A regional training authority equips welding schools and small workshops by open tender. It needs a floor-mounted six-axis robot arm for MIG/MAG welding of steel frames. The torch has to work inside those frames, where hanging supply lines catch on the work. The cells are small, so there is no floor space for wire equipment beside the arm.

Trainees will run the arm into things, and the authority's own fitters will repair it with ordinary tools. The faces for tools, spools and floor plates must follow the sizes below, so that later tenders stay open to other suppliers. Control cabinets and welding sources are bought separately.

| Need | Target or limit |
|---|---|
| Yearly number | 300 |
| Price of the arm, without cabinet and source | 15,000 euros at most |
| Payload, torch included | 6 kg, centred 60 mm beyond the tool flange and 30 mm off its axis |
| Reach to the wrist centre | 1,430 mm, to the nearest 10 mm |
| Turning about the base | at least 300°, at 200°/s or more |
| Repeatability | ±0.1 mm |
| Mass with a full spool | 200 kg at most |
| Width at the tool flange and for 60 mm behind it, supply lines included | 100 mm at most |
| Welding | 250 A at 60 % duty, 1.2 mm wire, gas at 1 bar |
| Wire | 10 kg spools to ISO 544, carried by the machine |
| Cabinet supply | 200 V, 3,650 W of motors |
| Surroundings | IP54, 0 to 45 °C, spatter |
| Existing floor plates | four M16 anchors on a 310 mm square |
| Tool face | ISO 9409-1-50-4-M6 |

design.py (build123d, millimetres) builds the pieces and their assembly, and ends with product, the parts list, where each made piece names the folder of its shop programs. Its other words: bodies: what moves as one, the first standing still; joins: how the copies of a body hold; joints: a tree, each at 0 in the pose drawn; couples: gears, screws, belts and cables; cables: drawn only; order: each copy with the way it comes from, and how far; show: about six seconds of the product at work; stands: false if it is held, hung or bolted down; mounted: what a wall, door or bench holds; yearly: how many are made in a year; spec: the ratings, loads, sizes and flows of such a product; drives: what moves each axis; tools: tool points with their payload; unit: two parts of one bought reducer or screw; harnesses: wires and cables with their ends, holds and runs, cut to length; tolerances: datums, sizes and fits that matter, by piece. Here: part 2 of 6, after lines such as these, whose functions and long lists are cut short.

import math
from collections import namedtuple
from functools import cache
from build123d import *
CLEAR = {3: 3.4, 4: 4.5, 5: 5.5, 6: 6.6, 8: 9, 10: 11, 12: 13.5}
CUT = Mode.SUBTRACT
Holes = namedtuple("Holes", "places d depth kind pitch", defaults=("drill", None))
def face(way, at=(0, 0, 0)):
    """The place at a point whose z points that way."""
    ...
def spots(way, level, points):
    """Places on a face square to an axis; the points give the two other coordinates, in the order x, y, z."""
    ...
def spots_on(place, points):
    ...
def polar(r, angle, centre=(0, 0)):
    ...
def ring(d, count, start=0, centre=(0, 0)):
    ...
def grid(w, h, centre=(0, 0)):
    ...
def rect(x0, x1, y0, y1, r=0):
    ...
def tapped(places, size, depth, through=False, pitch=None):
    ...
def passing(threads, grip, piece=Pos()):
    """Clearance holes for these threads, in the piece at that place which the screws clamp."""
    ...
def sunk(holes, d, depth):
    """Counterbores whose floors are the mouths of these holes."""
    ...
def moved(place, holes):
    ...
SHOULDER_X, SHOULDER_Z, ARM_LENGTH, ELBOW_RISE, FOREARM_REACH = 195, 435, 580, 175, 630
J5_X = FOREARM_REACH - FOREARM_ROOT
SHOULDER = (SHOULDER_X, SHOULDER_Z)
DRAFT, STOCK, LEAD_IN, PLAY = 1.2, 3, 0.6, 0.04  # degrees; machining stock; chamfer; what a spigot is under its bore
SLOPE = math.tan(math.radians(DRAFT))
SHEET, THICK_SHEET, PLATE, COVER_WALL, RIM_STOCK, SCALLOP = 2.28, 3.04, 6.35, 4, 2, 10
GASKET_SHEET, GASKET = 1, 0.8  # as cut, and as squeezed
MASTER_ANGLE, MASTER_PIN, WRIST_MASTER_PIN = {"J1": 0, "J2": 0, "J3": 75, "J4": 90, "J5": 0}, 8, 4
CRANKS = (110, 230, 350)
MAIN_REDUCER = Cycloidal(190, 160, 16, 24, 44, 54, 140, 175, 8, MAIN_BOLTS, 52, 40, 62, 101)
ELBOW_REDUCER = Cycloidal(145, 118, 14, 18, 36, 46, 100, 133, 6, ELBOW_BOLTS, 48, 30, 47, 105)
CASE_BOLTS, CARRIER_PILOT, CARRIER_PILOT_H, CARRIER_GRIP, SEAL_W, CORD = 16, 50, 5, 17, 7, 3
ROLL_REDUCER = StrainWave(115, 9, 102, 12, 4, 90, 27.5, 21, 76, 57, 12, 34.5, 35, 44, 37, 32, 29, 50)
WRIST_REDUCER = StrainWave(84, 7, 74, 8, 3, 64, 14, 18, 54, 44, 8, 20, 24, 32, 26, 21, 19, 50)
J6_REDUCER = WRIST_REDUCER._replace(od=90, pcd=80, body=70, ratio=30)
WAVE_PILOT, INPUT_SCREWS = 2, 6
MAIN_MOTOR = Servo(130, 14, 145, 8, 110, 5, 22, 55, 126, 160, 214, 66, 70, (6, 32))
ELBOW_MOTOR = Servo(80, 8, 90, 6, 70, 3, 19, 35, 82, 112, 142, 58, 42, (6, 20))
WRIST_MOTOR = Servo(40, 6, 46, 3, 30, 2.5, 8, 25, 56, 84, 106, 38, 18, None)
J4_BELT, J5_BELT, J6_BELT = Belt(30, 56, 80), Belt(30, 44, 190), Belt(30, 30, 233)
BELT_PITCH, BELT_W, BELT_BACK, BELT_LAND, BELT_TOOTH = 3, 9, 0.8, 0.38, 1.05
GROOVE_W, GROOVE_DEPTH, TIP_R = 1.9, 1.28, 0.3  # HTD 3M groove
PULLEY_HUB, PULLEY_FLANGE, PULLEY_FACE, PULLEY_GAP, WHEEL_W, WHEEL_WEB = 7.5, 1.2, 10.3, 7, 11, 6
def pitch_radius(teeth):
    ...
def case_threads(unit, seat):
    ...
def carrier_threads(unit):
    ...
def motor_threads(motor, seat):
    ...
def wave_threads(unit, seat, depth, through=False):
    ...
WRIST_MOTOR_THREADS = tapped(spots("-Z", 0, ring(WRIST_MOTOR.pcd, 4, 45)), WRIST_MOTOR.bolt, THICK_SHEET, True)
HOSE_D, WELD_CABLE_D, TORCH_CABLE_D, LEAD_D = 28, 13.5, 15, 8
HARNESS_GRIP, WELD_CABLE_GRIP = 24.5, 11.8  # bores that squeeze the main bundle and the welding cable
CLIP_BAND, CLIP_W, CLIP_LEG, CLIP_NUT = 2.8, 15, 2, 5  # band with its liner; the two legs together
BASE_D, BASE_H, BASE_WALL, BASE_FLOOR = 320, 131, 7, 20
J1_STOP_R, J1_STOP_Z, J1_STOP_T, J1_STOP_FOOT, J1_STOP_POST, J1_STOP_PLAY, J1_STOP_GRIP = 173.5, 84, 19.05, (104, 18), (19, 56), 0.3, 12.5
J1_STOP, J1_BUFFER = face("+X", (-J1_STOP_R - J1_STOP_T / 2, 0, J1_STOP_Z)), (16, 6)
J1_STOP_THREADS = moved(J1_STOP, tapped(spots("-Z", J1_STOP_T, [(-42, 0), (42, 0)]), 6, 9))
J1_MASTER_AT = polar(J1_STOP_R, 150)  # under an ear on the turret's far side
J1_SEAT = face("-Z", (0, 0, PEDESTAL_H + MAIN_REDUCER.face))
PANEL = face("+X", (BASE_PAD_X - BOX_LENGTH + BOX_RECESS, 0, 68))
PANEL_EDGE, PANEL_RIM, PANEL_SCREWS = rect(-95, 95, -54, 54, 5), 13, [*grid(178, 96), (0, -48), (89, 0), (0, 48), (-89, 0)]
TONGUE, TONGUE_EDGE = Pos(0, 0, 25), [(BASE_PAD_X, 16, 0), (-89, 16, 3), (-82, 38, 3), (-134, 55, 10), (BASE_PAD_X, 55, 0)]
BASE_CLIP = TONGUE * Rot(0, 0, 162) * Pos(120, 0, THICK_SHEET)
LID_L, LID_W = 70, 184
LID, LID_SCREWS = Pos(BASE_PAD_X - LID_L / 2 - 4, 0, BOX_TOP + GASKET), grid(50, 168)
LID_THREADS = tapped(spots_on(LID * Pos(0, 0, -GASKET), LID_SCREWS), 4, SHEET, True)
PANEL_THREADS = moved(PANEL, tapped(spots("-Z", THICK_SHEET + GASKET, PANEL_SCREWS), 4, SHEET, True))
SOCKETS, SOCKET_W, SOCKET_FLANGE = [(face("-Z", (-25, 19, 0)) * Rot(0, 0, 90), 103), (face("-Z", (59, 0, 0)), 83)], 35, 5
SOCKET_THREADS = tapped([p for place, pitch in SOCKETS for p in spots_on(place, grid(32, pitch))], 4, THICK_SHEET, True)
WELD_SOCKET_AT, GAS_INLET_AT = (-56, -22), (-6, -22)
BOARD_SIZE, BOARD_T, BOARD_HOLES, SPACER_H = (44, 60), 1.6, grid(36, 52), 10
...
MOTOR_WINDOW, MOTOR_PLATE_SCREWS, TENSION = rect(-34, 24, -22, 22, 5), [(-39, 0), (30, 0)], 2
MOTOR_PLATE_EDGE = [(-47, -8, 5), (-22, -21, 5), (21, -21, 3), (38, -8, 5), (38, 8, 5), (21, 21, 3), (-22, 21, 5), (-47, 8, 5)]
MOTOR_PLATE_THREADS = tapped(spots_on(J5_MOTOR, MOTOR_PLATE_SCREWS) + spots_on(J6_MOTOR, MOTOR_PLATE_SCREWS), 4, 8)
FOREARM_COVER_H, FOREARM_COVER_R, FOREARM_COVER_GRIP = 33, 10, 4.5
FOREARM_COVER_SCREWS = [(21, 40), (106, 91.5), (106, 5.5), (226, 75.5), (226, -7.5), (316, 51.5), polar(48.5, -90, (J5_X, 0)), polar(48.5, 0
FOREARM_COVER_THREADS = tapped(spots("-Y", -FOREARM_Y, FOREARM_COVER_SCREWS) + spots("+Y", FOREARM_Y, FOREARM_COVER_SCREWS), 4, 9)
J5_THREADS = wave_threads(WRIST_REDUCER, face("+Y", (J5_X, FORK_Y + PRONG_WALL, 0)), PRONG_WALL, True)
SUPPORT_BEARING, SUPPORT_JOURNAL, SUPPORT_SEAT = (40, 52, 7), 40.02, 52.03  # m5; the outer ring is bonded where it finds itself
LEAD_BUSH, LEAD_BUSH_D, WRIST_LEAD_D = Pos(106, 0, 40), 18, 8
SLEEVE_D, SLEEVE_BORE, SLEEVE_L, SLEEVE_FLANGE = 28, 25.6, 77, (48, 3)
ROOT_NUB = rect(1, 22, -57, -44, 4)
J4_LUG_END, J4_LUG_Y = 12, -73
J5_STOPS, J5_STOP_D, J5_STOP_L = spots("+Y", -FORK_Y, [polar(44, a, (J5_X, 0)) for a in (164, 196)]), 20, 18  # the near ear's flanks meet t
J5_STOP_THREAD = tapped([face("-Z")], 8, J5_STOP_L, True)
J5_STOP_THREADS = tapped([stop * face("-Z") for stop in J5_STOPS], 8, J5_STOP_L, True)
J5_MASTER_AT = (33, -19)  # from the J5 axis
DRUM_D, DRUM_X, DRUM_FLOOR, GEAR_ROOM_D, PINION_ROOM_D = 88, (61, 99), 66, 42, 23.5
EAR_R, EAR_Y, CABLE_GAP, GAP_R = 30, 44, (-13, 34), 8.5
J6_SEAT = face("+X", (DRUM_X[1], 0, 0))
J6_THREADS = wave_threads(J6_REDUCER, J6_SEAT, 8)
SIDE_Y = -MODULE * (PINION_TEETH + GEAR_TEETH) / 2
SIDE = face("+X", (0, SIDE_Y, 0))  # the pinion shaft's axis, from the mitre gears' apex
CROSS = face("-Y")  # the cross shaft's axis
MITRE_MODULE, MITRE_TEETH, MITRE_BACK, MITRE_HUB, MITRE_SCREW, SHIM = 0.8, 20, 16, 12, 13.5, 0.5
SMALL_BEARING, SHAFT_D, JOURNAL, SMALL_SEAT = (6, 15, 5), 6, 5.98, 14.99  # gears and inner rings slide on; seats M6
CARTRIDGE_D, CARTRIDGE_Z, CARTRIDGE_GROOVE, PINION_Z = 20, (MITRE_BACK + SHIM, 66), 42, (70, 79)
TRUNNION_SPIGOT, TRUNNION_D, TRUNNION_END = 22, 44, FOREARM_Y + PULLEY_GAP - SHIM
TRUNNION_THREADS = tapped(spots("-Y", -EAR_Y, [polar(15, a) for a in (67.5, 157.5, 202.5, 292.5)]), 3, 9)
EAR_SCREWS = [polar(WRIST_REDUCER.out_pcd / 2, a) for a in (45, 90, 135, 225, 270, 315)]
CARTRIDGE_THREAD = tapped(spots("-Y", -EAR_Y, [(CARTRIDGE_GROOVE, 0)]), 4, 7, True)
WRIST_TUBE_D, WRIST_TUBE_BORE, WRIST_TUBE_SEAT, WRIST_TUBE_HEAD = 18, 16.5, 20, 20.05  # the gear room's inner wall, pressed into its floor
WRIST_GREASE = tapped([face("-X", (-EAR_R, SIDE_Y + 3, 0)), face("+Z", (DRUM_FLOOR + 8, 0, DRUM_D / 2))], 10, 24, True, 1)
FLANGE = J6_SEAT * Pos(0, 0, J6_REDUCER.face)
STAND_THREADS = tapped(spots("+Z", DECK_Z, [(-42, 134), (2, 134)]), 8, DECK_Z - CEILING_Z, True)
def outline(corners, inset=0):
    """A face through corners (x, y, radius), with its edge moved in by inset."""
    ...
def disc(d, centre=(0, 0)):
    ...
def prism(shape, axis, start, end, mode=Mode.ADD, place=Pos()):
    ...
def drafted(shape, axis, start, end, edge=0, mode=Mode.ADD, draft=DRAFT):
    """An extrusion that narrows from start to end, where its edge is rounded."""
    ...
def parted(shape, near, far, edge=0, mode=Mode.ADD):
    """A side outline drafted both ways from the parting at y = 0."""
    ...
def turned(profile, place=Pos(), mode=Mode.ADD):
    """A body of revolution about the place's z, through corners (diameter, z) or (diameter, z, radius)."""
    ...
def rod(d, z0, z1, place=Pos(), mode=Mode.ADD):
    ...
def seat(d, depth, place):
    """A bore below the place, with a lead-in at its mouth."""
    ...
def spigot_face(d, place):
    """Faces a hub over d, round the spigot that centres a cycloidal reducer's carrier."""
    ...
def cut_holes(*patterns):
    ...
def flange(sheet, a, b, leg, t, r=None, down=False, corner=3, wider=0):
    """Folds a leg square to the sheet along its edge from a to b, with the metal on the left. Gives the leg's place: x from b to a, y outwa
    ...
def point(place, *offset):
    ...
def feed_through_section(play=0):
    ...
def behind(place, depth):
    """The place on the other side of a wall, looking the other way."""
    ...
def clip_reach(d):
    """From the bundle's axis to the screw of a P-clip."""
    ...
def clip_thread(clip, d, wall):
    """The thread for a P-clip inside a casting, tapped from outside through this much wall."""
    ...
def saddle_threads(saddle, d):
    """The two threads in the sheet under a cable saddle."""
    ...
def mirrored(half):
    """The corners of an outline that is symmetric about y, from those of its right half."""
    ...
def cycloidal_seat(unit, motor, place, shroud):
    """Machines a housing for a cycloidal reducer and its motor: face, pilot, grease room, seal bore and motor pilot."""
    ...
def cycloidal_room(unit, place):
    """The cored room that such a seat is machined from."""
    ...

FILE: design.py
BASE_CLIP_THREADS = saddle_threads(TONGUE.inverse() * BASE_CLIP, HARNESS_GRIP)


def make_harness_tongue():
    with BuildPart() as tongue:
        prism(TONGUE_EDGE, "Z", 0, THICK_SHEET)
        cut_holes(BASE_CLIP_THREADS)
    return tongue.part


PANEL_HOLES = [passing(PANEL_THREADS, THICK_SHEET + GASKET, PANEL), SOCKET_THREADS, Holes(spots("-Z", 0, [GAS_INLET_AT]), 12.3, THICK_SHEET)]


def insert_outline(pitch, play=0):
    """The panel cut-out of the bulkhead housing whose screws have this pitch."""
    return [(*p, 2) for p in grid(SOCKET_W - play, pitch - 23 - play)]


def make_connector_plate():
    with BuildPart() as plate:
        prism(PANEL_EDGE, "Z", 0, THICK_SHEET)
        for place, pitch in SOCKETS:
            prism(insert_outline(pitch), "Z", -THICK_SHEET, 0, CUT, place)
        prism(feed_through_section(0.25), "Z", -THICK_SHEET, 0, CUT, face("-Z", (*WELD_SOCKET_AT, 0)))
        cut_holes(*PANEL_HOLES)
    return plate.part


def make_connector_gasket():
    with BuildPart() as seal:
        gasket(PANEL_EDGE, PANEL_RIM - 3, PANEL_SCREWS)
    return seal.part


BATTERY_HOLES = Holes(spots_on(behind(BATTERY, SHEET), BATTERY_EARS), CLEAR[3], SHEET)
SPACER_HOLES = Holes(spots_on(behind(BOARD, SPACER_H + SHEET), BOARD_HOLES), CLEAR[3], SHEET)
LID_HOLES = [passing(LID_THREADS, SHEET + GASKET, LID), BATTERY_HOLES, SPACER_HOLES]


def make_battery_lid():
    with BuildPart() as lid:
        with BuildSketch():
            RectangleRounded(LID_L, LID_W, 6)
        extrude(amount=SHEET)
        cut_holes(*LID_HOLES)
    return lid.part


def make_lid_gasket():
    with BuildPart() as seal:
        gasket([(*p, 6) for p in grid(LID_L, LID_W)], 9, LID_SCREWS)
    return seal.part


def make_battery_board():
    with BuildPart() as board:
        with BuildSketch():
            Rectangle(*BOARD_SIZE)
            with Locations(*BOARD_HOLES):
                Circle(3.2 / 2, mode=CUT)
        extrude(amount=BOARD_T)
    return board.part


J1_STOP_EDGE = mirrored([*[(*corner, 8.5) for corner in grid(*J1_STOP_FOOT)[1:3]], (J1_STOP_POST[0] / 2, J1_STOP_FOOT[1] / 2, 7), (J1_STOP_POST[0] / 2, J1_STOP_POST[1], 1)])
J1_BUFFER_THREAD = tapped([face("+X", (J1_STOP_POST[0] / 2, J1_STOP_POST[1] - J1_BUFFER[0] / 2, J1_STOP_T / 2))], 5, J1_STOP_POST[0], True)
J1_STOP_PASSES = passing(J1_STOP_THREADS, J1_STOP_GRIP, J1_STOP)
J1_STOP_HOLES = [sunk(J1_STOP_PASSES, 11, J1_STOP_T - J1_STOP_GRIP), J1_STOP_PASSES, J1_BUFFER_THREAD]


def make_j1_stop():
    with BuildPart() as stop:
        prism(J1_STOP_EDGE, "Z", 0, J1_STOP_T)
        cut_holes(*J1_STOP_HOLES)
    return stop.part


# ================================================================ turret
J1_CASE_THREADS, J2_CASE_THREADS = case_threads(MAIN_REDUCER, J1_SEAT), case_threads(MAIN_REDUCER, J2_SEAT)
J1_MOTOR_THREADS, J2_MOTOR_THREADS = motor_threads(MAIN_MOTOR, J1_MOTOR), motor_threads(MAIN_MOTOR, J2_MOTOR)
DECK_CLIP_THREADS = tapped([clip * Pos(clip_reach(LEAD_D), 0) for clip in DECK_CLIPS], 6, DECK_Z - CEILING_Z, True)
J2_POST_THREAD = tapped([J2_POST], 10, DECK_Z - CEILING_Z, True)
TURRET_MASTER = [Holes(spots("-Z", J1_EAR_Z[0], [J1_MASTER_AT]), MASTER_PIN, J1_EAR_Z[1] - J1_EAR_Z[0], "ream"),
                 moved(Pos(SHOULDER_X, 0, SHOULDER_Z), Holes(spots("-Y", SHOULDER_NEAR, [J2_MASTER_AT]), MASTER_PIN, -SHOULDER_NEAR, "ream"))]
# The J1 loop's upper clip is laid between its cheeks through the rear window, and screwed from the deck
TURRET_CLIP_HOLE = Holes(spots("+Z", DECK_Z, [tuple(point(TURRET_CLIP, clip_reach(HOSE_D), 0))[:2]]), CLEAR[6], DECK_Z - TURRET_CLIP.position.Z)
TURRET_HOLES = [J1_CASE_THREADS, J2_CASE_THREADS, J1_MOTOR_THREADS, J2_MOTOR_THREADS, MAIN_GREASE, ZERO_THREADS, CABLE_COVER_THREADS, REAR_COVER_THREADS,
                STAND_THREADS, DUCT_DRAINS, DECK_CLIP_THREADS, TURRET_CLIP_HOLE, J2_POST_THREAD, *TURRET_MASTER,
                LIFTING_SEATS, sunk(LIFTING_SEATS._replace(places=LIFTING_SEATS.places[:1]), 32, 2.5)]


def hub(d, near, far, shroud, floor, centre):
    """A joint's barrel across the parting, hollowed on the near side down to the floor that the reducer's seat is cut from."""
    turned([(0, far), (d - 2 * SLOPE * far, far, 8), (d, 0), (d + 2 * SLOPE * near, near, 4), (0, near)], face("+Y", (centre[0], 0, centre[1])) * Rot(0, 0, -90))
    drafted(disc(shroud + 2, centre), "Y", near - 1, floor, 3, CUT, 1.5)


@cache
def turret_skin():
    foot, top, rear = J1_LUG_Z[0] - 5, DECK_Z + 6, DUCT_X[0] - 5.5  # with stock and draft
    with BuildPart() as skin:
        turned([(0, foot - 5), (SKIRT_BAND[0], foot - 5), SKIRT_BAND, (BASE_D, SKIRT_BAND[1] + 1.5), (BASE_D, top + 10), (0, top + 10)], Rot(0, 0, 180))
        parted([(-170, foot, 0), (170, foot, 0), (170, FRONT_DECK_Z - 22, 0), (148, FRONT_DECK_Z, 20), (76, FRONT_DECK_Z, 5), (66, top, 0), (-170, top, 0)], -170, 170, mode=Mode.INTERSECT)
        parted(rect(rear, DUCT_X[1], DUCT_Z - 2, top, 8), *DUCT_Y)
        drafted(rect(-40, SHELF_X + 3, 213, top, 6), "Y", 0, SHELF_Y)
        drafted(rect(rear + 4.5, 0, 217.5, top - 4.5, 4), "Y", DUCT_Y[0] + 10, SHELF_Y)
        parted(UPRIGHT, *UPRIGHT_Y, 12)
        drafted(UPRIGHT_RECESS, "Y", UPRIGHT_Y[0] - 1, -8, 2.5, CUT, 1.5)
        drafted(STOP_BOSS, "Y", 0, STOP_BOSS_Y)
        drafted(rect(SHELF_X - 10, SHELF_X + 16, 213, top, 4), "Y", 0, STOP_BOSS_Y)
        drafted(STOP_BOSS_POCKET, "Y", STOP_BOSS_Y - 1, -30, 1.5, CUT, 1.5)
        hub(SHOULDER_D, SHOULDER_NEAR, SHOULDER_FAR + STOCK, SHROUD_D, J2_SEAT.position.Y - STOCK, SHOULDER)
        drafted(UPRIGHT_POCKET, "Y", UPRIGHT_Y[1] + 1, 4, 4, CUT, 2)
        parted(J1_LUG, -12, 12, 3)
        parted(J1_TOOTH, -12, 12, 1.5)
        drafted(rect(J1_MASTER_AT[0] - 12, -118, *J1_EAR_Z, 5), "Y", 0, J1_MASTER_AT[1] + 10, 2)
        drafted(Pos(*SHOULDER) * Rot(0, 0, J2_MASTER_ANGLE) * outline(rect(SHROUD_D / 2 + 4, J2_MASTER_R + 10, -11, 11, 9)), "Y", 0, SHOULDER_NEAR + 0.5)
        drafted(ZERO_PAD, "Y", -120, ZERO_PAD_Y - 2)
    return skin.part


@cache
def turret_room():
    """The ring over the harness loop, the duct to the covers, and both grease rooms."""
    wall, boss = BASE_D - 2 * TURRET_WALL, J1_SEAT.position.Z - STOCK
    with BuildPart() as room:
        turned([(0, 100), (wall, 100), (wall, CEILING_Z, 5), (BOSS_D, CEILING_Z, 5), (BOSS_D, boss), (0, boss)])
        prism([(60, CEILING_Z + 1, 0), (92, 196, 10), (170, 196, 0), (170, CEILING_Z + 1, 0)], "Y", -52, 52, CUT)  # solid under the upright
        prism([(52, CEILING_Z + 1, 0), (68, FRONT_CEILING_Z, 10), (138, FRONT_CEILING_Z, 14), (170, 182, 0), (170, CEILING_Z + 1, 0)], "Y", -170, 170, CUT)
        with BuildPart() as duct:
            prism([(DUCT_X[0] + 8, -10, 8), (DUCT_X[0] + 8, -182, 4), (DUCT_X[0] + 24, -182, 4), (DUCT_X[0] + 24, DUCT_Y[0] + TURRET_WALL, 8),
                   (DUCT_X[1] - 12, DUCT_Y[0] + TURRET_WALL, 8), (DUCT_X[1] - 12, -125, 8), (-120, -60, 8), (-120, -10, 8)], "Z", DUCT_Z + 9, CEILING_Z)
            fillet(duct.faces().sort_by(Axis.Z)[0].edges(), 3)
        prism(DECK_OPENING, "Z", CEILING_Z - 10, DECK_Z + 12)
        prism(DUCT_WINDOW, "X", DUCT_X[0] - 12, DUCT_X[0] + 20)
        prism(rect(-24, 40, -14, 14, 4), "Z", -30, 0, CUT, TURRET_CLIP)  # bridge for the loop's upper clip, and its cheeks
        for side in (-1, 1):
            prism(rect(12, 40, side * (CLIP_W / 2 + 1), side * 14, 2), "Z", 0, 4, CUT, TURRET_CLIP)
        rod(18, -15, 0, CABLE_COVER_THREADS.places[0], CUT)
        rod(26, -32, 0, LIFTING_SEATS.places[1], CUT)
        cycloidal_room(MAIN_REDUCER, J1_SEAT)
        cycloidal_room(MAIN_REDUCER, J2_SEAT)
    return room.part


def make_turret():
    with BuildPart() as turret:
        add(turret_skin())
        add(turret_room(), mode=CUT)
        rod(SKIRT_FACED, SKIRT_Z - 22, SKIRT_Z, mode=CUT)
        prism(DECK_FACED, "Z", DECK_Z, DECK_Z + 10, CUT)
        prism(rect(SHELF_Y - 10, 60, SKIRT_Z, DECK_Z + 10), "X", DUCT_X[0] - 10, DUCT_X[0], CUT)
        prism(disc(SHOULDER_D + 2, SHOULDER), "Y", SHOULDER_FAR, SHOULDER_FAR + 10, CUT)
        prism(outline(ZERO_PAD, -2), "Y", ZERO_PAD_Y - 5, ZERO_PAD_Y, CUT)
        cycloidal_seat(MAIN_REDUCER, MAIN_MOTOR, J1_SEAT, BOSS_D + 2)
        cycloidal_seat(MAIN_REDUCER, MAIN_MOTOR, J2_SEAT, SHROUD_D - 2)
        cut_holes(*TURRET_HOLES, J1_LUG_HOLE)
    return turret.part


CABLE_COVER_PASSES = passing(CABLE_COVER_THREADS, CABLE_COVER_GRIP, CABLE_COVER)
CABLE_COVER_HOLES = [CABLE_COVER_PASSES, sunk(CABLE_COVER_PASSES, 11, 60), tapped([SHOULDER_GLAND], 32, 26, True, 1.5)]


def post_bay(wall=0):
    """The bay in the far wall where the J2 post stands."""
    x, y, _ = (CABLE_COVER.inverse() * J2_POST).position
    half = POST_BUFFER[0] / 2 + 5 + wall
    drafted(rect(x - half, x + half, y - half, y + 3 * half, half - 4), "Z", 130, -4, mode=CUT)


@cache
def cable_cover_room():
    near, far = TOWER_SIDES
    with BuildPart() as room:
        drafted(outline(CABLE_COVER_PLAN, COVER_WALL), "Z", -3, 120)
        prism(outline(CABLE_COVER_ROOF, COVER_WALL), "Y", -80, 80, Mode.INTERSECT)
        prism(outline(CABLE_COVER_STEP, -COVER_WALL), "X", -180, 120, CUT)
        post_bay(COVER_WALL)
        drafted(rect(-109, -60, near + 5, far - 5, 6), "Z", 60, 111, 3)
        drafted(rect(-82, -59, near + 5, far - 5, 6), "Z", 60, 141, 3)
        for corner in CABLE_COVER_PLAN:  # posts for the screws
            drafted([(*p, 11) for p in grid(46, 46, corner)], "Z", 80, -4, mode=CUT)
        prism(LEAD_NOTCH, "Y", -16, 14, place=NOTCH_GROMMET)
        drafted(outline(CABLE_COVER_PLAN, -8), "Z", -RIM_STOCK, 160, mode=Mode.INTERSECT)
    return room.part


@cache
def cable_cover_skin():
    near, far = TOWER_SIDES
    with BuildPart() as skin:
        drafted(CABLE_COVER_PLAN, "Z", -RIM_STOCK, 120)
        prism(CABLE_COVER_ROOF, "Y", -80, 80, Mode.INTERSECT)
        fillet([e for e in skin.edges() if e.bounding_box().min.Z > 0 and (e.bounding_box().size.Y < 110)], 4)
        prism(CABLE_COVER_STEP, "X", -180, 120, CUT)
        post_bay()
        drafted(rect(-114, -50, near, far, 9), "Z", 70, 116, 4)  # hood and tower of the conduit's gland
        drafted(rect(-87, -33, near, far, 6), "Z", 71, 158, 4)
    return skin.part


def make_cable_cover():
    with BuildPart() as cover:
        add(cable_cover_skin())
        add(cable_cover_room(), mode=CUT)
        split(bisect_by=Plane.XY)
        prism(rect(-50, 22, -34, 44), "Z", 0, 40, CUT, SHOULDER_GLAND)
        cut_holes(*CABLE_COVER_HOLES)
    return cover.part


J2_POST_TUBE = [(CLEAR[10], 0), (J2_POST_D, 0), (J2_POST_D, J2_POST_H - 0.5), (J2_POST_D - 1, J2_POST_H), (CLEAR[10], J2_POST_H)]


def make_j2_post():
    with BuildPart() as post:
        turned(J2_POST_TUBE)
    return post.part


def make_rear_turret_cover():
    bend, w, h, depth = 2 * SHEET, REAR_COVER_Y[1] - REAR_COVER_Y[0], REAR_COVER_TOP - DUCT_Z, DUCT_X[0] - REAR_COVER_X
    x0, x1, y0, y1, relief = bend, w - bend, bend, h - bend, 1.5
    shut = relief + SHEET - 0.2  # the walls widen until they meet at the corners
    with BuildPart() as cover:
        prism(rect(x0 + relief, x1 - relief, y0, y1), "Z", 0, SHEET)
        prism(rect(x0, x1, y0 + relief, y1 - relief), "Z", 0, SHEET)
        for a, b in (((x1, y0 + relief), (x1, y1 - relief)), ((x0, y1 - relief), (x0, y0 + relief))):
            side = flange(Pos(), a, b, depth - 2 * bend, SHEET, corner=0, wider=shut)
            flange(side, (y1 - y0 - 2 * relief + shut, depth - 2 * bend), (-shut, depth - 2 * bend), 22, SHEET, down=True)
        flange(Pos(), (x0 + relief, y0), (x1 - relief, y0), depth - bend - 0.5, SHEET, corner=1, wider=shut)
        roof = flange(Pos(), (x1 - relief, y1), (x0 + relief, y1), depth - 2 * bend, SHEET, corner=0, wider=shut)
        flange(roof, (x1 - x0 - 2 * relief + shut, depth - 2 * bend), (-shut, depth - 2 * bend), 18, SHEET, corner=1)  # the lip laps the turret below its deck
        prism(feed_through_section(0.25), "Z", -SHEET, 0, CUT, REAR_COVER.inverse() * TERMINAL)
        cut_holes(passing(REAR_COVER_THREADS, SHEET, REAR_COVER))
    return cover.part


def make_zero_mark():
    with BuildPart() as mark:
        with BuildSketch():
            RectangleRounded(74, 18, 3)
            Circle(4, mode=CUT)
        extrude(amount=ZERO_MARK_T)
        cut_holes(passing(ZERO_THREADS, ZERO_MARK_T, ZERO_MARK))
    return mark.part


# ================================================================ lower arm
ARM_HUBS = [(MAIN_REDUCER, face("+Y", (0, ARM_FACE, 0)), 156), (ELBOW_REDUCER, face("+Y", (0, ARM_FACE, ARM_LENGTH)), 116)]
J2_CARRIER_HOLES, J3_CARRIER_HOLES = (passing(moved(hub_face * Rot(180, 0, 0) * Pos(0, 0, -unit.face), carrier_threads(unit)), CARRIER_GRIP) for unit, hub_face, _ in ARM_HUBS)
ARM_CLIP_THREADS = [clip_thread(clip, HOSE_D, 18) for clip in ARM_CLIPS]
# The clips' screws are reached through holes that the lower clamp and the welding cable cover
ARM_ACCESS = Holes([clip * Pos(clip_reach(HOSE_D), 0, clip.position.Y - ARM_OUTER + pad) for clip, pad in zip(ARM_CLIPS, (ARM_PAD_H, 0))], 11, ARM_WALL + ARM_PAD_H)
ARM_HOLES = [J2_CARRIER_HOLES, J3_CARRIER_HOLES, sunk(J2_CARRIER_HOLES, 14.5, 6), sunk(J3_CARRIER_HOLES, 14.5, 6), CLAMP_THREADS, ARM_PAD_THREADS, ARM_MASTER]
ARM_JIG_HOLES = [BUFFER_THREADS, J3_BUFFER_THREADS, ARM_ACCESS, *[sunk(thread, 8, 20) for thread in ARM_CLIP_THREADS], *ARM_CLIP_THREADS]


def arm_wire(shape, y, inset=0):
    low = [polar(shape.low - inset, a) for a in (shape.low_angles[1], 270, shape.low_angles[0])]
    high = [polar(shape.high - inset, a, (0, ARM_LENGTH)) for a in (shape.high_angles[0], 90, shape.high_angles[1])]
    with BuildLine() as edge:
        ThreePointArc(*low)
        Spline(low[2], *[(x - inset, z) for x, z in shape.front], high[0], tangents=[polar(1, shape.low_angles[0] + 90), polar(1, shape.high_angles[0] + 90)])
        ThreePointArc(*high)
        Spline(high[2], *[(x + inset, z) for x, z in shape.rear], low[0], tangents=[polar(1, shape.high_angles[1] + 90), polar(1, shape.low_angles[1] + 90)])
    return Plane.XZ.offset(-y).location * edge.wire()

def arm_body(wall=0):
    """The bowed beam: a flat outer face, a broad bevel down each side, drafted flanks and a bevelled back."""
    rows = [(ARM_EDGE, ARM_INNER - wall, 7 + wall / 2), (ARM_EDGE, ARM_INNER - 7 - wall / 2, 0.5 + wall), (ARM_EDGE, ARM_PARTING, wall),
            (ARM_EDGE, ARM_CREASE + wall / 2, 1 + wall), (ARM_FLAT, ARM_OUTER + wall, wall / 2)]
    return Solid.make_loft([arm_wire(*row) for row in rows], ruled=True)


def arm_pocket(pocket, z):
    r, start, end, corners = pocket
    with BuildSketch() as mouth:
        with BuildLine():
            ThreePointArc(polar(r, start, (0, z)), (0, z + (r if z else -r)), polar(r, end, (0, z)))
            Polyline(polar(r, start, (0, z)), *(corners[::-1] if z else corners), polar(r, end, (0, z)))
        make_face()
        fillet(mouth.vertices(), 10)
    return mouth.face()


@cache
def lower_arm_skin():
    with BuildPart() as skin:
        add(arm_body())
        prism(ARM_SCOOP, "X", -150, 150, CUT)
        for (_, place, d), top in zip(ARM_HUBS, (J3_STOP_TOP - ARM_FACE, CARRIER_PILOT_H + STOCK)):  # the casting lies level on its J2 spigot and the buffers' boss
            turned([(0, -12), (d + 1, -12), (d, STOCK), (CARRIER_PILOT + 7, STOCK), (CARRIER_PILOT + 6, top), (0, top)], place)
        drafted(ARM_PAD, "Y", ARM_OUTER + 2, ARM_OUTER - ARM_PAD_H - 2)
        seats = [point(place, side * end * J3_BUFFER[0] / 2, 0) for place, side in zip(J3_BUFFER_THREADS.places, (1, -1)) for end in (-1, 1)]
        drafted(outline([(p.X, p.Z, 2) for p in seats], SLOPE * (ARM_INNER - 1 - J3_STOP_Y)), "Y", ARM_INNER - 1, J3_STOP_TOP, 1)  # boss of the J3 buffers
        drafted(disc(ARM_POST_D, J2_MASTER_AT), "Y", ARM_INNER - 1, ARM_FACE + CARRIER_PILOT_H, 2)
        for clamp in CLAMPS:
            drafted([(*p, 3) for p in grid(CLAMP_L, CLAMP_W, (clamp.position.X, clamp.position.Z))], "Y", ARM_OUTER + 2, clamp.position.Y)
        for buffer in BUFFERS:
            x, _, z = point(buffer, 0, 0, -8)
            for end in (ARM_INNER - 2, ARM_PARTING - 4):
                drafted(rect(x - 8, x + 8, z - 12, z + 12, 4), "Y", ARM_PARTING, end, 2)
    return skin.part


@cache
def lower_arm_room():
    """The hollow that the conduit runs in, open at both bolt pockets."""
    with BuildPart() as room:
        add(arm_body(ARM_WALL))
        prism([(-150, 30, 0), (-40, 60, 0), (150, 90, 0), (150, 510, 0), (-150, 520, 0)], "Y", -170, -60, Mode.INTERSECT)
        for pocket, z in ((LOWER_POCKET, 0), (UPPER_POCKET, ARM_LENGTH)):
            drafted(arm_pocket(pocket, z), "Y", ARM_OUTER - 10, POCKET_FLOOR, 3)
        with BuildSketch(mode=Mode.PRIVATE) as rib:
            Circle(LOWER_POCKET[0] + 2)
            with PolarLocations(BOLT_BAY[0], 3, CRANKS[0]):
                Circle(BOLT_BAY[1], mode=CUT)
        drafted(rib.face(), "Y", POCKET_FLOOR + 1, POCKET_FLOOR - POCKET_RIB_H, 2, CUT, 5)
        for clip in ARM_CLIPS:  # bosses for clips and buffers
            prism(rect(-8, 31, -8, 8, 4), "Z", -36, 0, CUT, clip)
        for buffer in BUFFERS:
            rod(22, -17, 0, buffer, CUT)
    return room.part


def make_lower_arm():
    with BuildPart() as arm:
        add(lower_arm_skin())
        add(lower_arm_room(), mode=CUT)
        for _, place, d in ARM_HUBS:
            spigot_face(d + 10, place)
        prism(outline(ARM_PAD, -2), "Y", ARM_OUTER - 10, ARM_OUTER - ARM_PAD_H, CUT)
        cut_holes(*ARM_HOLES, *ARM_JIG_HOLES)
    return arm.part


CLAMP_SECTION = [(-CLAMP_L / 2, 0, 0), (-WELD_CABLE_D / 2, 0, 0), (-WELD_CABLE_D / 2, CLAMP_ARCH, WELD_CABLE_D / 2), (WELD_CABLE_D / 2, CLAMP_ARCH, WELD_CABLE_D / 2),
                 (WELD_CABLE_D / 2, 0, 0), (CLAMP_L / 2, 0, 0), (CLAMP_L / 2, CLAMP_EAR, 2), (14, CLAMP_EAR, 5), (14, 20, 7), (-14, 20, 7), (-14, CLAMP_EAR, 5), (-CLAMP_L / 2, CLAMP_EAR, 2)]
CLAMP_HOLES = Holes(spots("+Z", CLAMP_EAR, CLAMP_SCREWS), CLEAR[5], CLAMP_EAR)


def make_cable_clamp():
    with BuildPart() as clamp:
        prism(CLAMP_SECTION, "Y", -CLAMP_W / 2, CLAMP_W / 2)
        cut_holes(CLAMP_HOLES)
    return clamp.part


# ================================================================ elbow
J3_CASE_THREADS, J3_MOTOR_THREADS = case_threads(ELBOW_REDUCER, J3_SEAT), motor_threads(ELBOW_MOTOR, J3_MOTOR)
J4_THREADS = wave_threads(ROLL_REDUCER, J4_SEAT, 12)
LEAD_GLAND_THREAD = tapped([LEAD_GLAND], 20, 8, True, 1.5)
ELBOW_MASTER = [Holes(spots("-Y", HUB_NUB_Y, [(-J3_MASTER_R, 0)]), MASTER_PIN, -HUB_NUB_Y, "ream"),
                Holes([face("+X", (J4_CHIN[1][0], J4_MASTER_DROP, ELBOW_RISE - J4_MASTER_R))], WRIST_MASTER_PIN, 10, "ream blind")]
ELBOW_HOLES = [J3_CASE_THREADS, J3_MOTOR_THREADS, ELBOW_GREASE, J4_THREADS, ELBOW_COVER_THREADS, ELBOW_PLATE_THREADS, TOP_BOSSES, sunk(TOP_BOSSES, 32, 4),
               SADDLE_THREADS, J4_BRACKET_THREADS, LEAD_GLAND_THREAD, sunk(LEAD_GLAND_THREAD, 32, 2), J4_STOP_THREADS, *ELBOW_MASTER]


@cache
def elbow_skin():
    with BuildPart() as skin:
        parted(STRUT, *STRUT_Y, 5)
        for pocket in STRUT_POCKETS:
            drafted(pocket, "Y", STRUT_Y[0] - 1, -6, 2.5, CUT, 1.5)
            drafted(pocket, "Y", STRUT_Y[1] + 1, 4, 2.5, CUT, 1.5)
        parted(SADDLE, STRUT_Y[0] - 1, STRUT_Y[1] + 1, 3)
        drafted(J4_CASE, "Y", 0, -J4_CASE_Y - STOCK)
        drafted(J4_CASE, "Y", 0, J4_CASE_Y + 1, 4)
        turned([(0, -50), (NOSE_D - 4, -50), (NOSE_D - 4, -36), (NOSE_D, -30), (NOSE_D, 2, 2), (0, 3.5)], J4_SEAT * Rot(0, 0, -90))
        parted(J4_CHIN, -30, 30, 5)
        for boss in TOP_BOSSES.places:
            x, _, z = boss.position
            parted(rect(x - 10, x + 10, z - 10, z + 2, 3), -10, 10, 2)
        drafted(NOSE_RIB, "Y", 0, -NOSE_D / 2 - 0.5, 2)
        drafted(J4_STOP_PAD, "Y", 0, J4_STOP_Y + RIM_STOCK)
        drafted(HUB_NUB, "Y", 0, HUB_NUB_Y + 0.5, 2)
        hub(ELBOW_HUB_D, ELBOW_NEAR, ELBOW_FAR + STOCK, ELBOW_SHROUD_D, J3_SEAT.position.Y - STOCK, (0, 0))
        for inner, outer, end in ((ELBOW_HUB_D / 2 - 1, J3_RIB_R, J3_RIB_Y), (ELBOW_HUB_D / 2 - 5, J3_STOP_R, ELBOW_NEAR + 0.5)):
            with BuildSketch(mode=Mode.PRIVATE) as rib:
                Circle(outer)
                Circle(inner, mode=CUT)
                add(outline([(0, 0), *[polar(2 * outer, a) for a in J3_RIB_ANGLES]], 0 if end == J3_RIB_Y else 1), mode=Mode.INTERSECT)
                fillet(rib.vertices(), 3)
            drafted(rib.face(), "Y", -1, end)
    return skin.part


@cache
def elbow_room():
    """The J4 drive's room with its three openings, and the J3 grease room."""
    side = J4_CASE_Y - J4_WALL
    with BuildPart() as room:
        prism(J4_ROOM, "Y", -J4_CASE_Y + 14, side)
        fillet(room.edges().group_by(Axis.Y)[0] + room.edges().group_by(Axis.Y)[-1], 4)
        prism(rect(136, 176, J4_MOTOR_Z - 14, J4_MOTOR_Z + 40, 6), "Y", J4_PAD_Y - 2, side + 1, CUT)  # pad of the motor's bracket
        for boss in ELBOW_PLATE_THREADS.places:
            rod(14, -15, 0, boss, CUT)
        prism(outline(ELBOW_COVER_EDGE, 12), "Y", -J4_CASE_Y - 12, -30)
        prism(rect(-23, 23, 101, ELBOW_RISE, 12), "X", 180, 213)  # belt
        rod(ROLL_REDUCER.body - 2 * STOCK, -55, 12, J4_SEAT)
        prism(J4_REAR_WINDOW, "X", J4_CASE_REAR - 12, 80)
        cycloidal_room(ELBOW_REDUCER, J3_SEAT)
    return room.part


def make_elbow_housing():
    with BuildPart() as elbow:
        add(elbow_skin())
        add(elbow_room(), mode=CUT)
        prism(outline(J4_CASE, -1), "Y", -J4_CASE_Y - 5, -J4_CASE_Y, CUT)
        prism(disc(ELBOW_HUB_D + 2), "Y", ELBOW_FAR, ELBOW_FAR + 5, CUT)
        prism(rect(-70, 70, 114, 240), "X", J4_CASE_REAR - 4, J4_CASE_REAR, CUT)
        prism(rect(-80, 0, -50, 50), "Z", SADDLE_Z, SADDLE_Z + 5, CUT)
        prism(rect(135, 177, J4_MOTOR_Z - 15, J4_MOTOR_Z + 41), "Y", J4_PAD_Y - 3, J4_PAD_Y, CUT)
        prism(outline(J4_STOP_PAD, -1), "Y", J4_STOP_Y, J4_STOP_Y + 5, CUT)
        rod(NOSE_D + 10, 0, 5, J4_SEAT, CUT)
        seat(ROLL_REDUCER.body, ROLL_REDUCER.depth + 1, J4_SEAT)
        cycloidal_seat(ELBOW_REDUCER, ELBOW_MOTOR, J3_SEAT, ELBOW_SHROUD_D - 2)
        cut_holes(*ELBOW_HOLES)
    return elbow.part


def scallop(edge, at, width):
    """A slot from a screw out through the nearest side of the outline."""
    way = (outline(edge).outer_wire().closest_points(Vertex(*at, 0))[0] - Vector(at)).normalized()
    return Plane((*at, 0), x_dir=way).location * outline([(-width / 2, -width / 2, width / 2), (12, -width / 2, 0), (12, width / 2, 0), (-width / 2, width / 2, width / 2)])


def dish(edge, height, radius, screws, grip):
    """The outside of a cast cover, with stock on its rim and a scallop for each screw."""
    drafted(edge, "Z", -RIM_STOCK, height, radius)
    for at in screws:
        drafted(scallop(edge, at, SCALLOP + 2 * SLOPE * (height - grip)), "Z", height + 1, grip + RIM_STOCK, mode=CUT)


def dish_room(edge, height, radius, screws):
    drafted(outline(edge, COVER_WALL), "Z", -RIM_STOCK, height - COVER_WALL, radius - COVER_WALL)
    for at in screws:
        drafted(scallop(edge, at, SCALLOP + 7 + 2 * SLOPE * height), "Z", height, -2 * RIM_STOCK, mode=CUT)


def gasket(edge, width, screws, size=4):
    with BuildSketch() as flat:
        add(outline(edge, 1))
        add(outline(edge, width), mode=CUT)
        with Locations(*screws):
            Circle(1.1 * size)
            Circle(CLEAR[size] / 2, mode=CUT)
    extrude(flat.sketch, GASKET_SHEET)


ELBOW_COVER_PASSES = Holes(spots("+Z", ELBOW_COVER_GRIP, ELBOW_COVER_SCREWS), CLEAR[4], ELBOW_COVER_GRIP)
ELBOW_GLAND_THREAD = tapped([ELBOW_GLAND], 32, 2 * COVER_WALL, True, 1.5)
ELBOW_COVER_HOLES = [ELBOW_COVER_PASSES, sunk(ELBOW_COVER_PASSES, 8, RIM_STOCK), ELBOW_GLAND_THREAD, sunk(ELBOW_GLAND_THREAD, 48, RIM_STOCK)]


@cache
def elbow_cover_skin():
    x, y, z = ELBOW_GLAND.position
    with BuildPart() as skin:
        dish(ELBOW_COVER_EDGE, ELBOW_COVER_H, ELBOW_COVER_R, ELBOW_COVER_SCREWS, ELBOW_COVER_GRIP)
        drafted(disc(46, (x, y)), "Z", ELBOW_COVER_H - 1, z + RIM_STOCK, draft=10)
    return skin.part


@cache
def elbow_cover_room():
    with BuildPart() as room:
        dish_room(ELBOW_COVER_EDGE, ELBOW_COVER_H, ELBOW_COVER_R, ELBOW_COVER_SCREWS)
    return room.part


def make_elbow_cover():
    with BuildPart() as cover:
        add(elbow_cover_skin())
        add(elbow_cover_room(), mode=CUT)
        split(bisect_by=Plane.XY)
        cut_holes(*ELBOW_COVER_HOLES)
    return cover.part


def make_elbow_gasket():
    with BuildPart() as seal:
        gasket(ELBOW_COVER_EDGE, 11, ELBOW_COVER_SCREWS)
    return seal.part


def make_rear_plate_gasket():
    with BuildPart() as seal:
        gasket(ELBOW_PLATE_EDGE, 7, ELBOW_PLATE_SCREWS, 5)
    return seal.part


def make_elbow_rear_plate():
    with BuildPart() as plate:
        with BuildSketch():
            add(outline(ELBOW_PLATE_EDGE))
            Circle(DUCT_THREAD[0] / 2 + 0.25, mode=CUT)
        extrude(amount=THICK_SHEET)
        cut_holes(passing(ELBOW_PLATE_THREADS, THICK_SHEET + GASKET, ELBOW_PLATE))
    return plate.part


DUCT_FLANK = [(d, DUCT_ENTRY.position.Z + (d / 2 - DUCT_ENTRY.position.X) * math.tan(math.radians(DUCT_SLANT))) for d in (30, 58)]
DUCT_SECTION = [(20, -DUCT_STEM), (DUCT_THREAD[0] - 2, -DUCT_STEM), (DUCT_THREAD[0], 1 - DUCT_STEM), (DUCT_THREAD[0], 0), (30, 0), *DUCT_FLANK, (58, 66), (40, 84), (40, DUCT_L),
                (DUCT_SEAL[0] + 1, DUCT_L), (DUCT_SEAL[0], DUCT_L - 0.5), (DUCT_SEAL[0], DUCT_L - 4.5), (DUCT_BORE, DUCT_L - 4.5), (DUCT_BORE, 71), (18, 66), (18, 1 - DUCT_STEM)]
DUCT_HOLES = [Holes([DUCT_ENTRY], *DUCT_BUSH, "flat"), Holes([DUCT_ENTRY], 10.5, 34)]


def make_cable_duct():
    with BuildPart() as duct:
        turned(DUCT_SECTION, Rot(0, 0, 180))
        cut_holes(*DUCT_HOLES)
        turned([(0, -DUCT_BUSH[1]), (DUCT_BUSH[0], -DUCT_BUSH[1]), (0, -DUCT_BUSH[1] - 0.18 * DUCT_BUSH[0])], DUCT_ENTRY, CUT)  # the drill's point
    return duct.part


J4_STOP_HOLES = passing(J4_STOP_THREADS, J4_STOP_T, J4_STOP)


def make_j4_stop():
    with BuildPart() as stop:
        prism(rect(*J4_STOP_X, -J4_STOP_W / 2, J4_STOP_W / 2, 2), "Z", 0, J4_STOP_T)
        cut_holes(J4_STOP_HOLES)
    return stop.part


def make_j4_motor_bracket():
    t = THICK_SHEET
    with BuildPart() as bracket:
        prism([(-22, -22, 6), (J4_PAD_Y - 2 * t, -22, 0), (J4_PAD_Y - 2 * t, 40, 0), (19, 40, 0), (19, 22, 3), (-22, 22, 6)], "Z", 0, t)
        flange(Pos(), (J4_PAD_Y - 2 * t, -22), (J4_PAD_Y - 2 * t, 40), 41, t, down=True)
        rod(WRIST_MOTOR.pilot + 0.3, 0, t, mode=CUT)
        cut_holes(WRIST_MOTOR_THREADS)
        with BuildSketch(*[Plane(J4_MOTOR.inverse() * p) for p in J4_BRACKET_THREADS.places]):
            SlotCenterToCenter(2 * TENSION, CLEAR[4], rotation=90)
        extrude(amount=t, mode=CUT)
    return bracket.part


FEEDER_CLIP_THREAD = tapped([FEEDER_CLIP * Pos(clip_reach(LEAD_D), 0)], 6, PLATE, True)
FEEDER_BRACKET_HOLES = [passing(SADDLE_THREADS, PLATE, FEEDER_BRACKET), passing(moved(FEEDER, FEEDER_THREADS), PLATE, FEEDER_BRACKET), FEEDER_CLIP_THREAD,
                        passing(moved(STANDOFF, STANDOFF_FOOT), PLATE, FEEDER_BRACKET)]


def make_feeder_bracket():
    with BuildPart() as bracket:
        prism(FEEDER_BRACKET_EDGE, "Z", 0, PLATE)
        cut_holes(*FEEDER_BRACKET_HOLES)
    return bracket.part


BLOCK_PLAN = rect(-BLOCK_HALF, BLOCK_HALF, *BLOCK_Y, 3)
FERRULE_SCREW = tapped([WELD_ENTRY * face("+Y", (0, 13, -16))], 8, 9, True)
OUTLET_FLOOR, LINER_RING_SEAT = face("-X", (OUTLET_SEAT - BLOCK_HALF, 0, 0)), (6.4, 2)
POWER_SET_SCREW = tapped(spots("+Z", BLOCK_Z[1], [(-13, 0)]), 5, 16, True)
BLOCK_MOUTH, GAS_PORT = face("+X", (BLOCK_HALF, 0, 0)), tapped(spots("+Y", BLOCK_Y[1], [(GAS_PORT_X, 0)]), 10, 9.5, pitch=1)
BLOCK_PLUG, CABLE_BOOT_THREAD = behind(BLOCK_MOUTH, PLUG_SEAT - PLUG_L), tapped([BLOCK_MOUTH * Pos(24, 0)], 4, 8)
BLOCK_PLUG_SCREW = tapped(spots("+Z", BLOCK_Z[1], [(point(BLOCK_PLUG, 0, 0, PLUG_FLAT).X, 0)]), 6, 16, True)
RING_LEAD_END = PLUG_STEP + (RING_LEAD_D - PLUG_NOSE[0]) / 2 / math.tan(math.radians(RING_LEAD_ANGLE))
POWER_BLOCK_HOLES = [Holes(spots("-X", -BLOCK_HALF, [(0, 0)]), OUTLET_D, OUTLET_SEAT, "flat"), Holes([OUTLET_FLOOR], *LINER_RING_SEAT, "flat"), Holes([OUTLET_FLOOR], LINER_D + 0.2, 7),
                     *[Holes([BLOCK_MOUTH], d, depth, "flat") for d, depth in ((TORCH_CABLE_D, PLUG_STEP), (PLUG_NOSE[0], PLUG_SEAT), (GAS_ROOM_D, PLUG_SEAT + 4))],
                     BLOCK_PLUG_SCREW, CABLE_BOOT_THREAD, GAS_PORT, Holes(GAS_PORT.places, 5.5, BLOCK_Y[1] - 3),
                     tapped([WELD_ENTRY], 20, WELD_GLAND_STEM, pitch=1.5), Holes([WELD_ENTRY], *FERRULE_BORE, "flat"), FERRULE_SCREW,
                     POWER_SET_SCREW, Holes(spots("+Z", BLOCK_Z[1], [STANDOFF_AT]), CLEAR[8], BLOCK_T)]


def make_power_block():
    with BuildPart() as block:
        prism(BLOCK_PLAN, "Z", *BLOCK_Z)
        for slant in (WELD_ENTRY, *FERRULE_SCREW.places):
            split(bisect_by=Plane(slant), keep=Keep.BOTTOM)
        cut_holes(*POWER_BLOCK_HOLES)
        turned([(0, -PLUG_STEP), (RING_LEAD_D, -PLUG_STEP), (PLUG_NOSE[0], -RING_LEAD_END), (0, -RING_LEAD_END)], BLOCK_MOUTH, CUT)
    return block.part


def pulley_d(teeth):
    return round(2 * (pitch_radius(teeth) - BELT_LAND) - 0.01, 2)


def wheel_profile(unit, teeth):
    """A reducer's pulley: centred on the input's spigot, with a recess for the screw heads."""
    od, recess = pulley_d(teeth), unit.in_pcd + 6
    return [(unit.spigot, 0.3), (unit.spigot + 0.6, 0), (od, 0), (od, WHEEL_W), (recess, WHEEL_W), (recess, WHEEL_WEB), (unit.spigot, WHEEL_WEB)]


def wheel_holes(unit):
    return Holes(spots("+Z", WHEEL_WEB, ring(unit.in_pcd, INPUT_SCREWS)), CLEAR[3], WHEEL_WEB)


def groove_circle(teeth):
    """The radius on which the grooves' centres lie."""
    return pitch_radius(teeth) - BELT_LAND - GROOVE_DEPTH + GROOVE_W / 2


def tip_centre(teeth):
    """Radius, and angle from a groove, of the centre of the round that joins the groove to the rim."""
    r, groove = pitch_radius(teeth) - BELT_LAND - TIP_R, groove_circle(teeth)
    return r, math.degrees(math.acos((r**2 + groove**2 - (GROOVE_W / 2 + TIP_R) ** 2) / (2 * r * groove)))


def cut_grooves(teeth, z0, z1):
    (r, angle), centre = tip_centre(teeth), Vector(groove_circle(teeth), 0)
    tip, rim, clear = (Vector(polar(r + out, angle)) for out in (0, TIP_R, 1))
    flank = tip + (centre - tip).normalized() * TIP_R
    half = [flank, tip + (flank + rim - tip * 2).normalized() * TIP_R, rim, clear]
    other = [Vector(p.X, -p.Y) for p in half]
    groove = Face(Wire([Edge.make_three_point_arc(other[0], centre - Vector(GROOVE_W / 2, 0), flank), Edge.make_three_point_arc(*half[:3]),
                        *Wire.make_polygon([rim, clear, other[3], other[2]], close=False).edges(), Edge.make_three_point_arc(*other[2::-1])]))
    cutter = Solid.extrude(Pos(0, 0, z0) * groove, (0, 0, z1 - z0))
    with PolarLocations(0, teeth):
        add(cutter, mode=CUT)


def reducer_pulley(unit, teeth):
    with BuildPart() as pulley:
        turned(wheel_profile(unit, teeth))
        cut_grooves(teeth, 0, WHEEL_W)
        cut_holes(wheel_holes(unit))
    return pulley.part


def make_j4_pulley():
    return reducer_pulley(ROLL_REDUCER, J4_BELT.driven)


def make_j5_pulley():
    return reducer_pulley(WRIST_REDUCER, J5_BELT.driven)


CABLE_SLEEVE = [(SLEEVE_BORE, 1 - SLEEVE_L), (SLEEVE_BORE + 0.8, -SLEEVE_L), (SLEEVE_D - 0.6, -SLEEVE_L), (SLEEVE_D, 1 - SLEEVE_L), (SLEEVE_D, 0), (SLEEVE_FLANGE[0] - 0.2, 0),
                (SLEEVE_FLANGE[0] - 0.2, SLEEVE_FLANGE[1]), (SLEEVE_BORE + 3, SLEEVE_FLANGE[1]), (SLEEVE_BORE, SLEEVE_FLANGE[1] - 1.5)]


def make_cable_sleeve():
    with BuildPart() as sleeve:
        turned(CABLE_SLEEVE)
    return sleeve.part


# ================================================================ forearm
ROOT = face("-X")
ROOT_HOLES = Holes(spots("-X", 0, ring(ROLL_REDUCER.out_pcd, ROLL_REDUCER.out_screws)), CLEAR[4], ROOT_GRIP)
J5_STOP_HOLE = passing(J5_STOP_THREADS, PRONG_WALL)
FOREARM_MASTER = [Holes(spots("-X", 0, [(-J4_MASTER_R, -J4_MASTER_DROP)]), WRIST_MASTER_PIN, J4_LUG_END, "ream"),
                  moved(Pos(J5_X, 0), Holes(spots("-Y", -FORK_Y - PRONG_WALL - 2, [J5_MASTER_AT]), WRIST_MASTER_PIN, PRONG_WALL + 2, "ream"))]
FOREARM_HOLES = [ROOT_HOLES, FOREARM_COVER_THREADS, MOTOR_PLATE_THREADS, J5_THREADS, J5_STOP_HOLE, sunk(J5_STOP_HOLE, 14.5, 2.5), *FOREARM_MASTER]


def keel_section(x, half, depth, fullness):
    arc = [(x, half * math.copysign(abs(c) ** (2 / fullness), c), -depth * abs(s) ** (2 / fullness) * (1 - 0.03 * abs(c))) for c, s in (polar(1, a) for a in range(15, 180, 15))]
    curve = Edge.make_spline([Vector(p) for p in [(x, half, 6), *arc, (x, -half, 6)]])
    return Wire([curve, Edge.make_line(curve @ 1, curve @ 0)])


@cache
def forearm_skin():
    with BuildPart() as skin:
        parted(outline(FOREARM_EDGE, -1), -FOREARM_Y - STOCK, FOREARM_Y + STOCK)
        add(Solid.make_loft([keel_section(*row) for row in KEEL]))
        turned([(0, -WAVE_PILOT - 3.5), (ROOT_D, -WAVE_PILOT - 2, 2), (ROOT_D, 20, 6), (84, 36, 10), (70, 60), (0, 60)], face("+X") * Rot(0, 0, 90))
        parted(ROOT_NUB, -10, 10, 2)
        drafted(rect(-1, J4_LUG_END, -10, 10, 3), "Y", 0, J4_LUG_Y)
        prong = outline(FOREARM_EDGE, RIM) & outline(rect(FORK_X + 2, J5_X + 60, -60, 100))
        for side in (-1, 1):  # the prongs and the cheeks are hollowed from outside
            drafted(prong.faces()[0], "Y", side * (FOREARM_Y + STOCK + 1), side * (FORK_Y + PRONG_WALL + 2), 3, CUT, 2)
            drafted(rect(28, FORK_X - 8, RIM + 2, 33, 6), "Y", side * (FOREARM_Y + STOCK + 1), side * 41, 4, CUT, 2)
    return skin.part


@cache
def forearm_room():
    """The torch cable's tunnel, the fork's gap, and the room of the two motors with its windows."""
    with BuildPart() as room:
        prism(MOTOR_ROOM, "Y", -FOREARM_Y + 12, FOREARM_Y - 12)
        fillet(room.edges().group_by(Axis.Y)[0] + room.edges().group_by(Axis.Y)[-1], 4)
        for motor in (J5_MOTOR, J6_MOTOR):
            prism(MOTOR_WINDOW, "Z", -2 * FOREARM_Y - 12, 12, place=motor)
        turned([(0, -14), (ROOT_BORE - 6, -14), (ROOT_BORE - 6, ROOT_GRIP + 2), (TUNNEL_D, ROOT_GRIP + 2, 1.5), (TUNNEL_D, FORK_X + 30), (0, FORK_X + 30)], face("+X") * Rot(0, 0, 90))
        prism(rect(FORK_X, J5_X + 90, -FORK_Y, FORK_Y, 18), "Z", -70, 110)
        prism(rect(62, FORK_X + 40, -27, 27, 24), "Z", -70, 0)
        rod(LEAD_BUSH_D, -10, 2, LEAD_BUSH)
    return room.part


def make_forearm():
    with BuildPart() as forearm:
        add(forearm_skin())
        add(forearm_room(), mode=CUT)
        prism(rect(-WAVE_PILOT, 500, -100, 120), "Y", J4_LUG_Y - 1, FOREARM_Y, Mode.INTERSECT)
        prism(rect(J4_LUG_END, 500, -100, 120), "Y", J4_LUG_Y, -FOREARM_Y, CUT)
        seat(ROLL_REDUCER.output, WAVE_PILOT, ROOT * Pos(0, 0, WAVE_PILOT))
        rod(SLEEVE_FLANGE[0], -SLEEVE_FLANGE[1], 0, ROOT, CUT)
        rod(ROOT_BORE, -ROOT_GRIP - 3, 0, ROOT, CUT)
        rod(TUNNEL_D - 3, -ROOT_GRIP - 4, -ROOT_GRIP, ROOT, CUT)  # back face under the screw heads
        far = face("+Y", (J5_X, FORK_Y + PRONG_WALL, 0))
        rod(WRIST_REDUCER.od + 1, 0, 20, far, CUT)
        seat(WRIST_REDUCER.body, PRONG_WALL + 1, far)
        near = face("-Y", (J5_X, -FORK_Y - PRONG_WALL - 1, 0))
        rod(SUPPORT_BEARING[1] + 10, 0, 5, near, CUT)
        seat(SUPPORT_SEAT, PRONG_WALL + 2, near)
        cut_holes(*FOREARM_HOLES)
    return forearm.part

J5_STOP_POST = [(0, 0), (J5_STOP_D, 0), (J5_STOP_D, J5_STOP_L - 1), (J5_STOP_D - 2, J5_STOP_L), (0, J5_STOP_L)]


def make_j5_stop():
    with BuildPart() as stop:
        turned(J5_STOP_POST)
        cut_holes(J5_STOP_THREAD)
    return stop.part


def forearm_cover_holes(hand):
    holes = Holes(spots("+Z", FOREARM_COVER_GRIP, [(x, hand * y) for x, y in FOREARM_COVER_SCREWS]), CLEAR[4], FOREARM_COVER_GRIP)
    return [holes, sunk(holes, 8, RIM_STOCK)]


@cache
def forearm_cover_skin(hand):
    with BuildPart() as skin:
        if hand > 0:
            dish(FOREARM_EDGE, FOREARM_COVER_H, FOREARM_COVER_R, FOREARM_COVER_SCREWS, FOREARM_COVER_GRIP)
        else:
            mirror(forearm_cover_skin(1), Plane.XZ)
    return skin.part


@cache
def forearm_cover_room(hand):
    with BuildPart() as room:
        if hand > 0:
            dish_room(FOREARM_EDGE, FOREARM_COVER_H, FOREARM_COVER_R, FOREARM_COVER_SCREWS)
        else:
            mirror(forearm_cover_room(1), Plane.XZ)
    return room.part


def forearm_cover(hand):
    with BuildPart() as cover:
        add(forearm_cover_skin(hand))
        add(forearm_cover_room(hand), mode=CUT)
        split(bisect_by=Plane.XY)
        cut_holes(*forearm_cover_holes(hand))
    return cover.part


def make_near_forearm_cover():
    return forearm_cover(1)


def make_far_forearm_cover():
    return forearm_cover(-1)


def make_forearm_gasket():
    with BuildPart() as seal:
        gasket(FOREARM_EDGE, 7, FOREARM_COVER_SCREWS)
    return seal.part


def make_motor_plate():
    with BuildPart() as plate:
        with BuildSketch():
            add(outline(MOTOR_PLATE_EDGE))
            Circle((WRIST_MOTOR.pilot + 0.3) / 2, mode=CUT)
            with Locations(*MOTOR_PLATE_SCREWS):
                SlotCenterToCenter(2 * TENSION, CLEAR[4], mode=CUT)
        extrude(amount=THICK_SHEET)
        cut_holes(WRIST_MOTOR_THREADS)
    return plate.part


# ================================================================ wrist
EAR_EDGE = [(-EAR_R, -EAR_R, EAR_R), (DRUM_X[0], -EAR_R, 0), (DRUM_X[0], EAR_R, 0), (-EAR_R, EAR_R, EAR_R)]
GAP_EDGE = [(-2 * EAR_R, CABLE_GAP[0], GAP_R), (DRUM_X[0], CABLE_GAP[0], GAP_R), (DRUM_X[0], CABLE_GAP[1], GAP_R), (-2 * EAR_R, CABLE_GAP[1], GAP_R)]
EAR_HOLES = Holes(spots("+Y", EAR_Y - WAVE_PILOT, EAR_SCREWS), CLEAR[4], EAR_Y - WAVE_PILOT - CABLE_GAP[1])
MITRE_ROOM_D = 18
WRIST_HOLES = [J6_THREADS, TRUNNION_THREADS, CARTRIDGE_THREAD, EAR_HOLES,
               Holes(spots("-Y", -EAR_Y, EAR_SCREWS), 7.5, EAR_Y + CABLE_GAP[0]),  # the J5 screws and their driver pass through here
               Holes(spots("-Y", -EAR_Y, [(0, 0)]), MITRE_ROOM_D, 27, "flat"), Holes([SIDE * Pos(0, 0, DRUM_FLOOR)], MITRE_ROOM_D, DRUM_FLOOR, "flat"),
               Holes(spots("-Y", -EAR_Y, [J5_MASTER_AT]), WRIST_MASTER_PIN, 8, "ream blind")]


def make_wrist_housing():
    with BuildPart() as wrist:
        prism(EAR_EDGE, "Y", -EAR_Y, EAR_Y)
        prism(GAP_EDGE, "Z", -EAR_R, EAR_R, CUT)
        rod(DRUM_D, *DRUM_X, face("+X") * Rot(0, 0, 90))
        seat(J6_REDUCER.body, J6_REDUCER.depth + 1, J6_SEAT)
        rod(GEAR_ROOM_D, DRUM_FLOOR, DRUM_X[1], face("+X"), CUT)
        rod(PINION_ROOM_D, DRUM_FLOOR, DRUM_X[1], SIDE, CUT)
        rod(CARTRIDGE_D, CARTRIDGE_Z[0], DRUM_FLOOR, SIDE, CUT)
        rod(WRIST_TUBE_SEAT, DRUM_X[0] - GAP_R, DRUM_FLOOR, face("+X"), CUT)
        seat(TRUNNION_SPIGOT, 3.5, CROSS * Pos(0, 0, EAR_Y))
        seat(WRIST_REDUCER.output, WAVE_PILOT, face("+Y", (0, EAR_Y, 0)))
        cut_holes(*WRIST_HOLES, WRIST_GREASE)
    return wrist.part


WRIST_TUBE_END = FLANGE.position.X + 5
WRIST_TUBE = [(WRIST_TUBE_SEAT - 0.4, DRUM_X[0]), (WRIST_TUBE_HEAD, DRUM_X[0] + LEAD_IN), (WRIST_TUBE_HEAD, DRUM_FLOOR), (23, DRUM_FLOOR), (23, DRUM_FLOOR + 1), (WRIST_TUBE_D, DRUM_FLOOR + 1),
              (WRIST_TUBE_D, WRIST_TUBE_END - 0.8), (WRIST_TUBE_D - 0.6, WRIST_TUBE_END), (WRIST_TUBE_BORE, WRIST_TUBE_END),
              *[(WRIST_TUBE_BORE + flare, DRUM_X[0] + x) for flare, x in ((0, 6), (0.4, 3.5), (1.2, 1.3), (2.2, 0))]]  # the torch cable bends over this bell mouth


def make_wrist_tube():
    with BuildPart() as wrist_tube:
        turned(WRIST_TUBE)
    return wrist_tube.part


def bearing_bores(z0, z1, start=None):
    """The inside of a sleeve, from z1 down to its start, with a small bearing's seat above z0 and below z1."""
    d, shoulder, w, start = SMALL_SEAT, SMALL_BEARING[1] - 2.5, SMALL_BEARING[2], z0 if start is None else start
    return [(d + 0.6, z1), (d, z1 - 0.3), (d, z1 - w), (shoulder, z1 - w), (shoulder, z0 + w), (d, z0 + w), (d, start + 0.3), (d + 0.6, start)]


CROSS_BEARING_Z = MITRE_BACK - SIDE_Y + SHIM
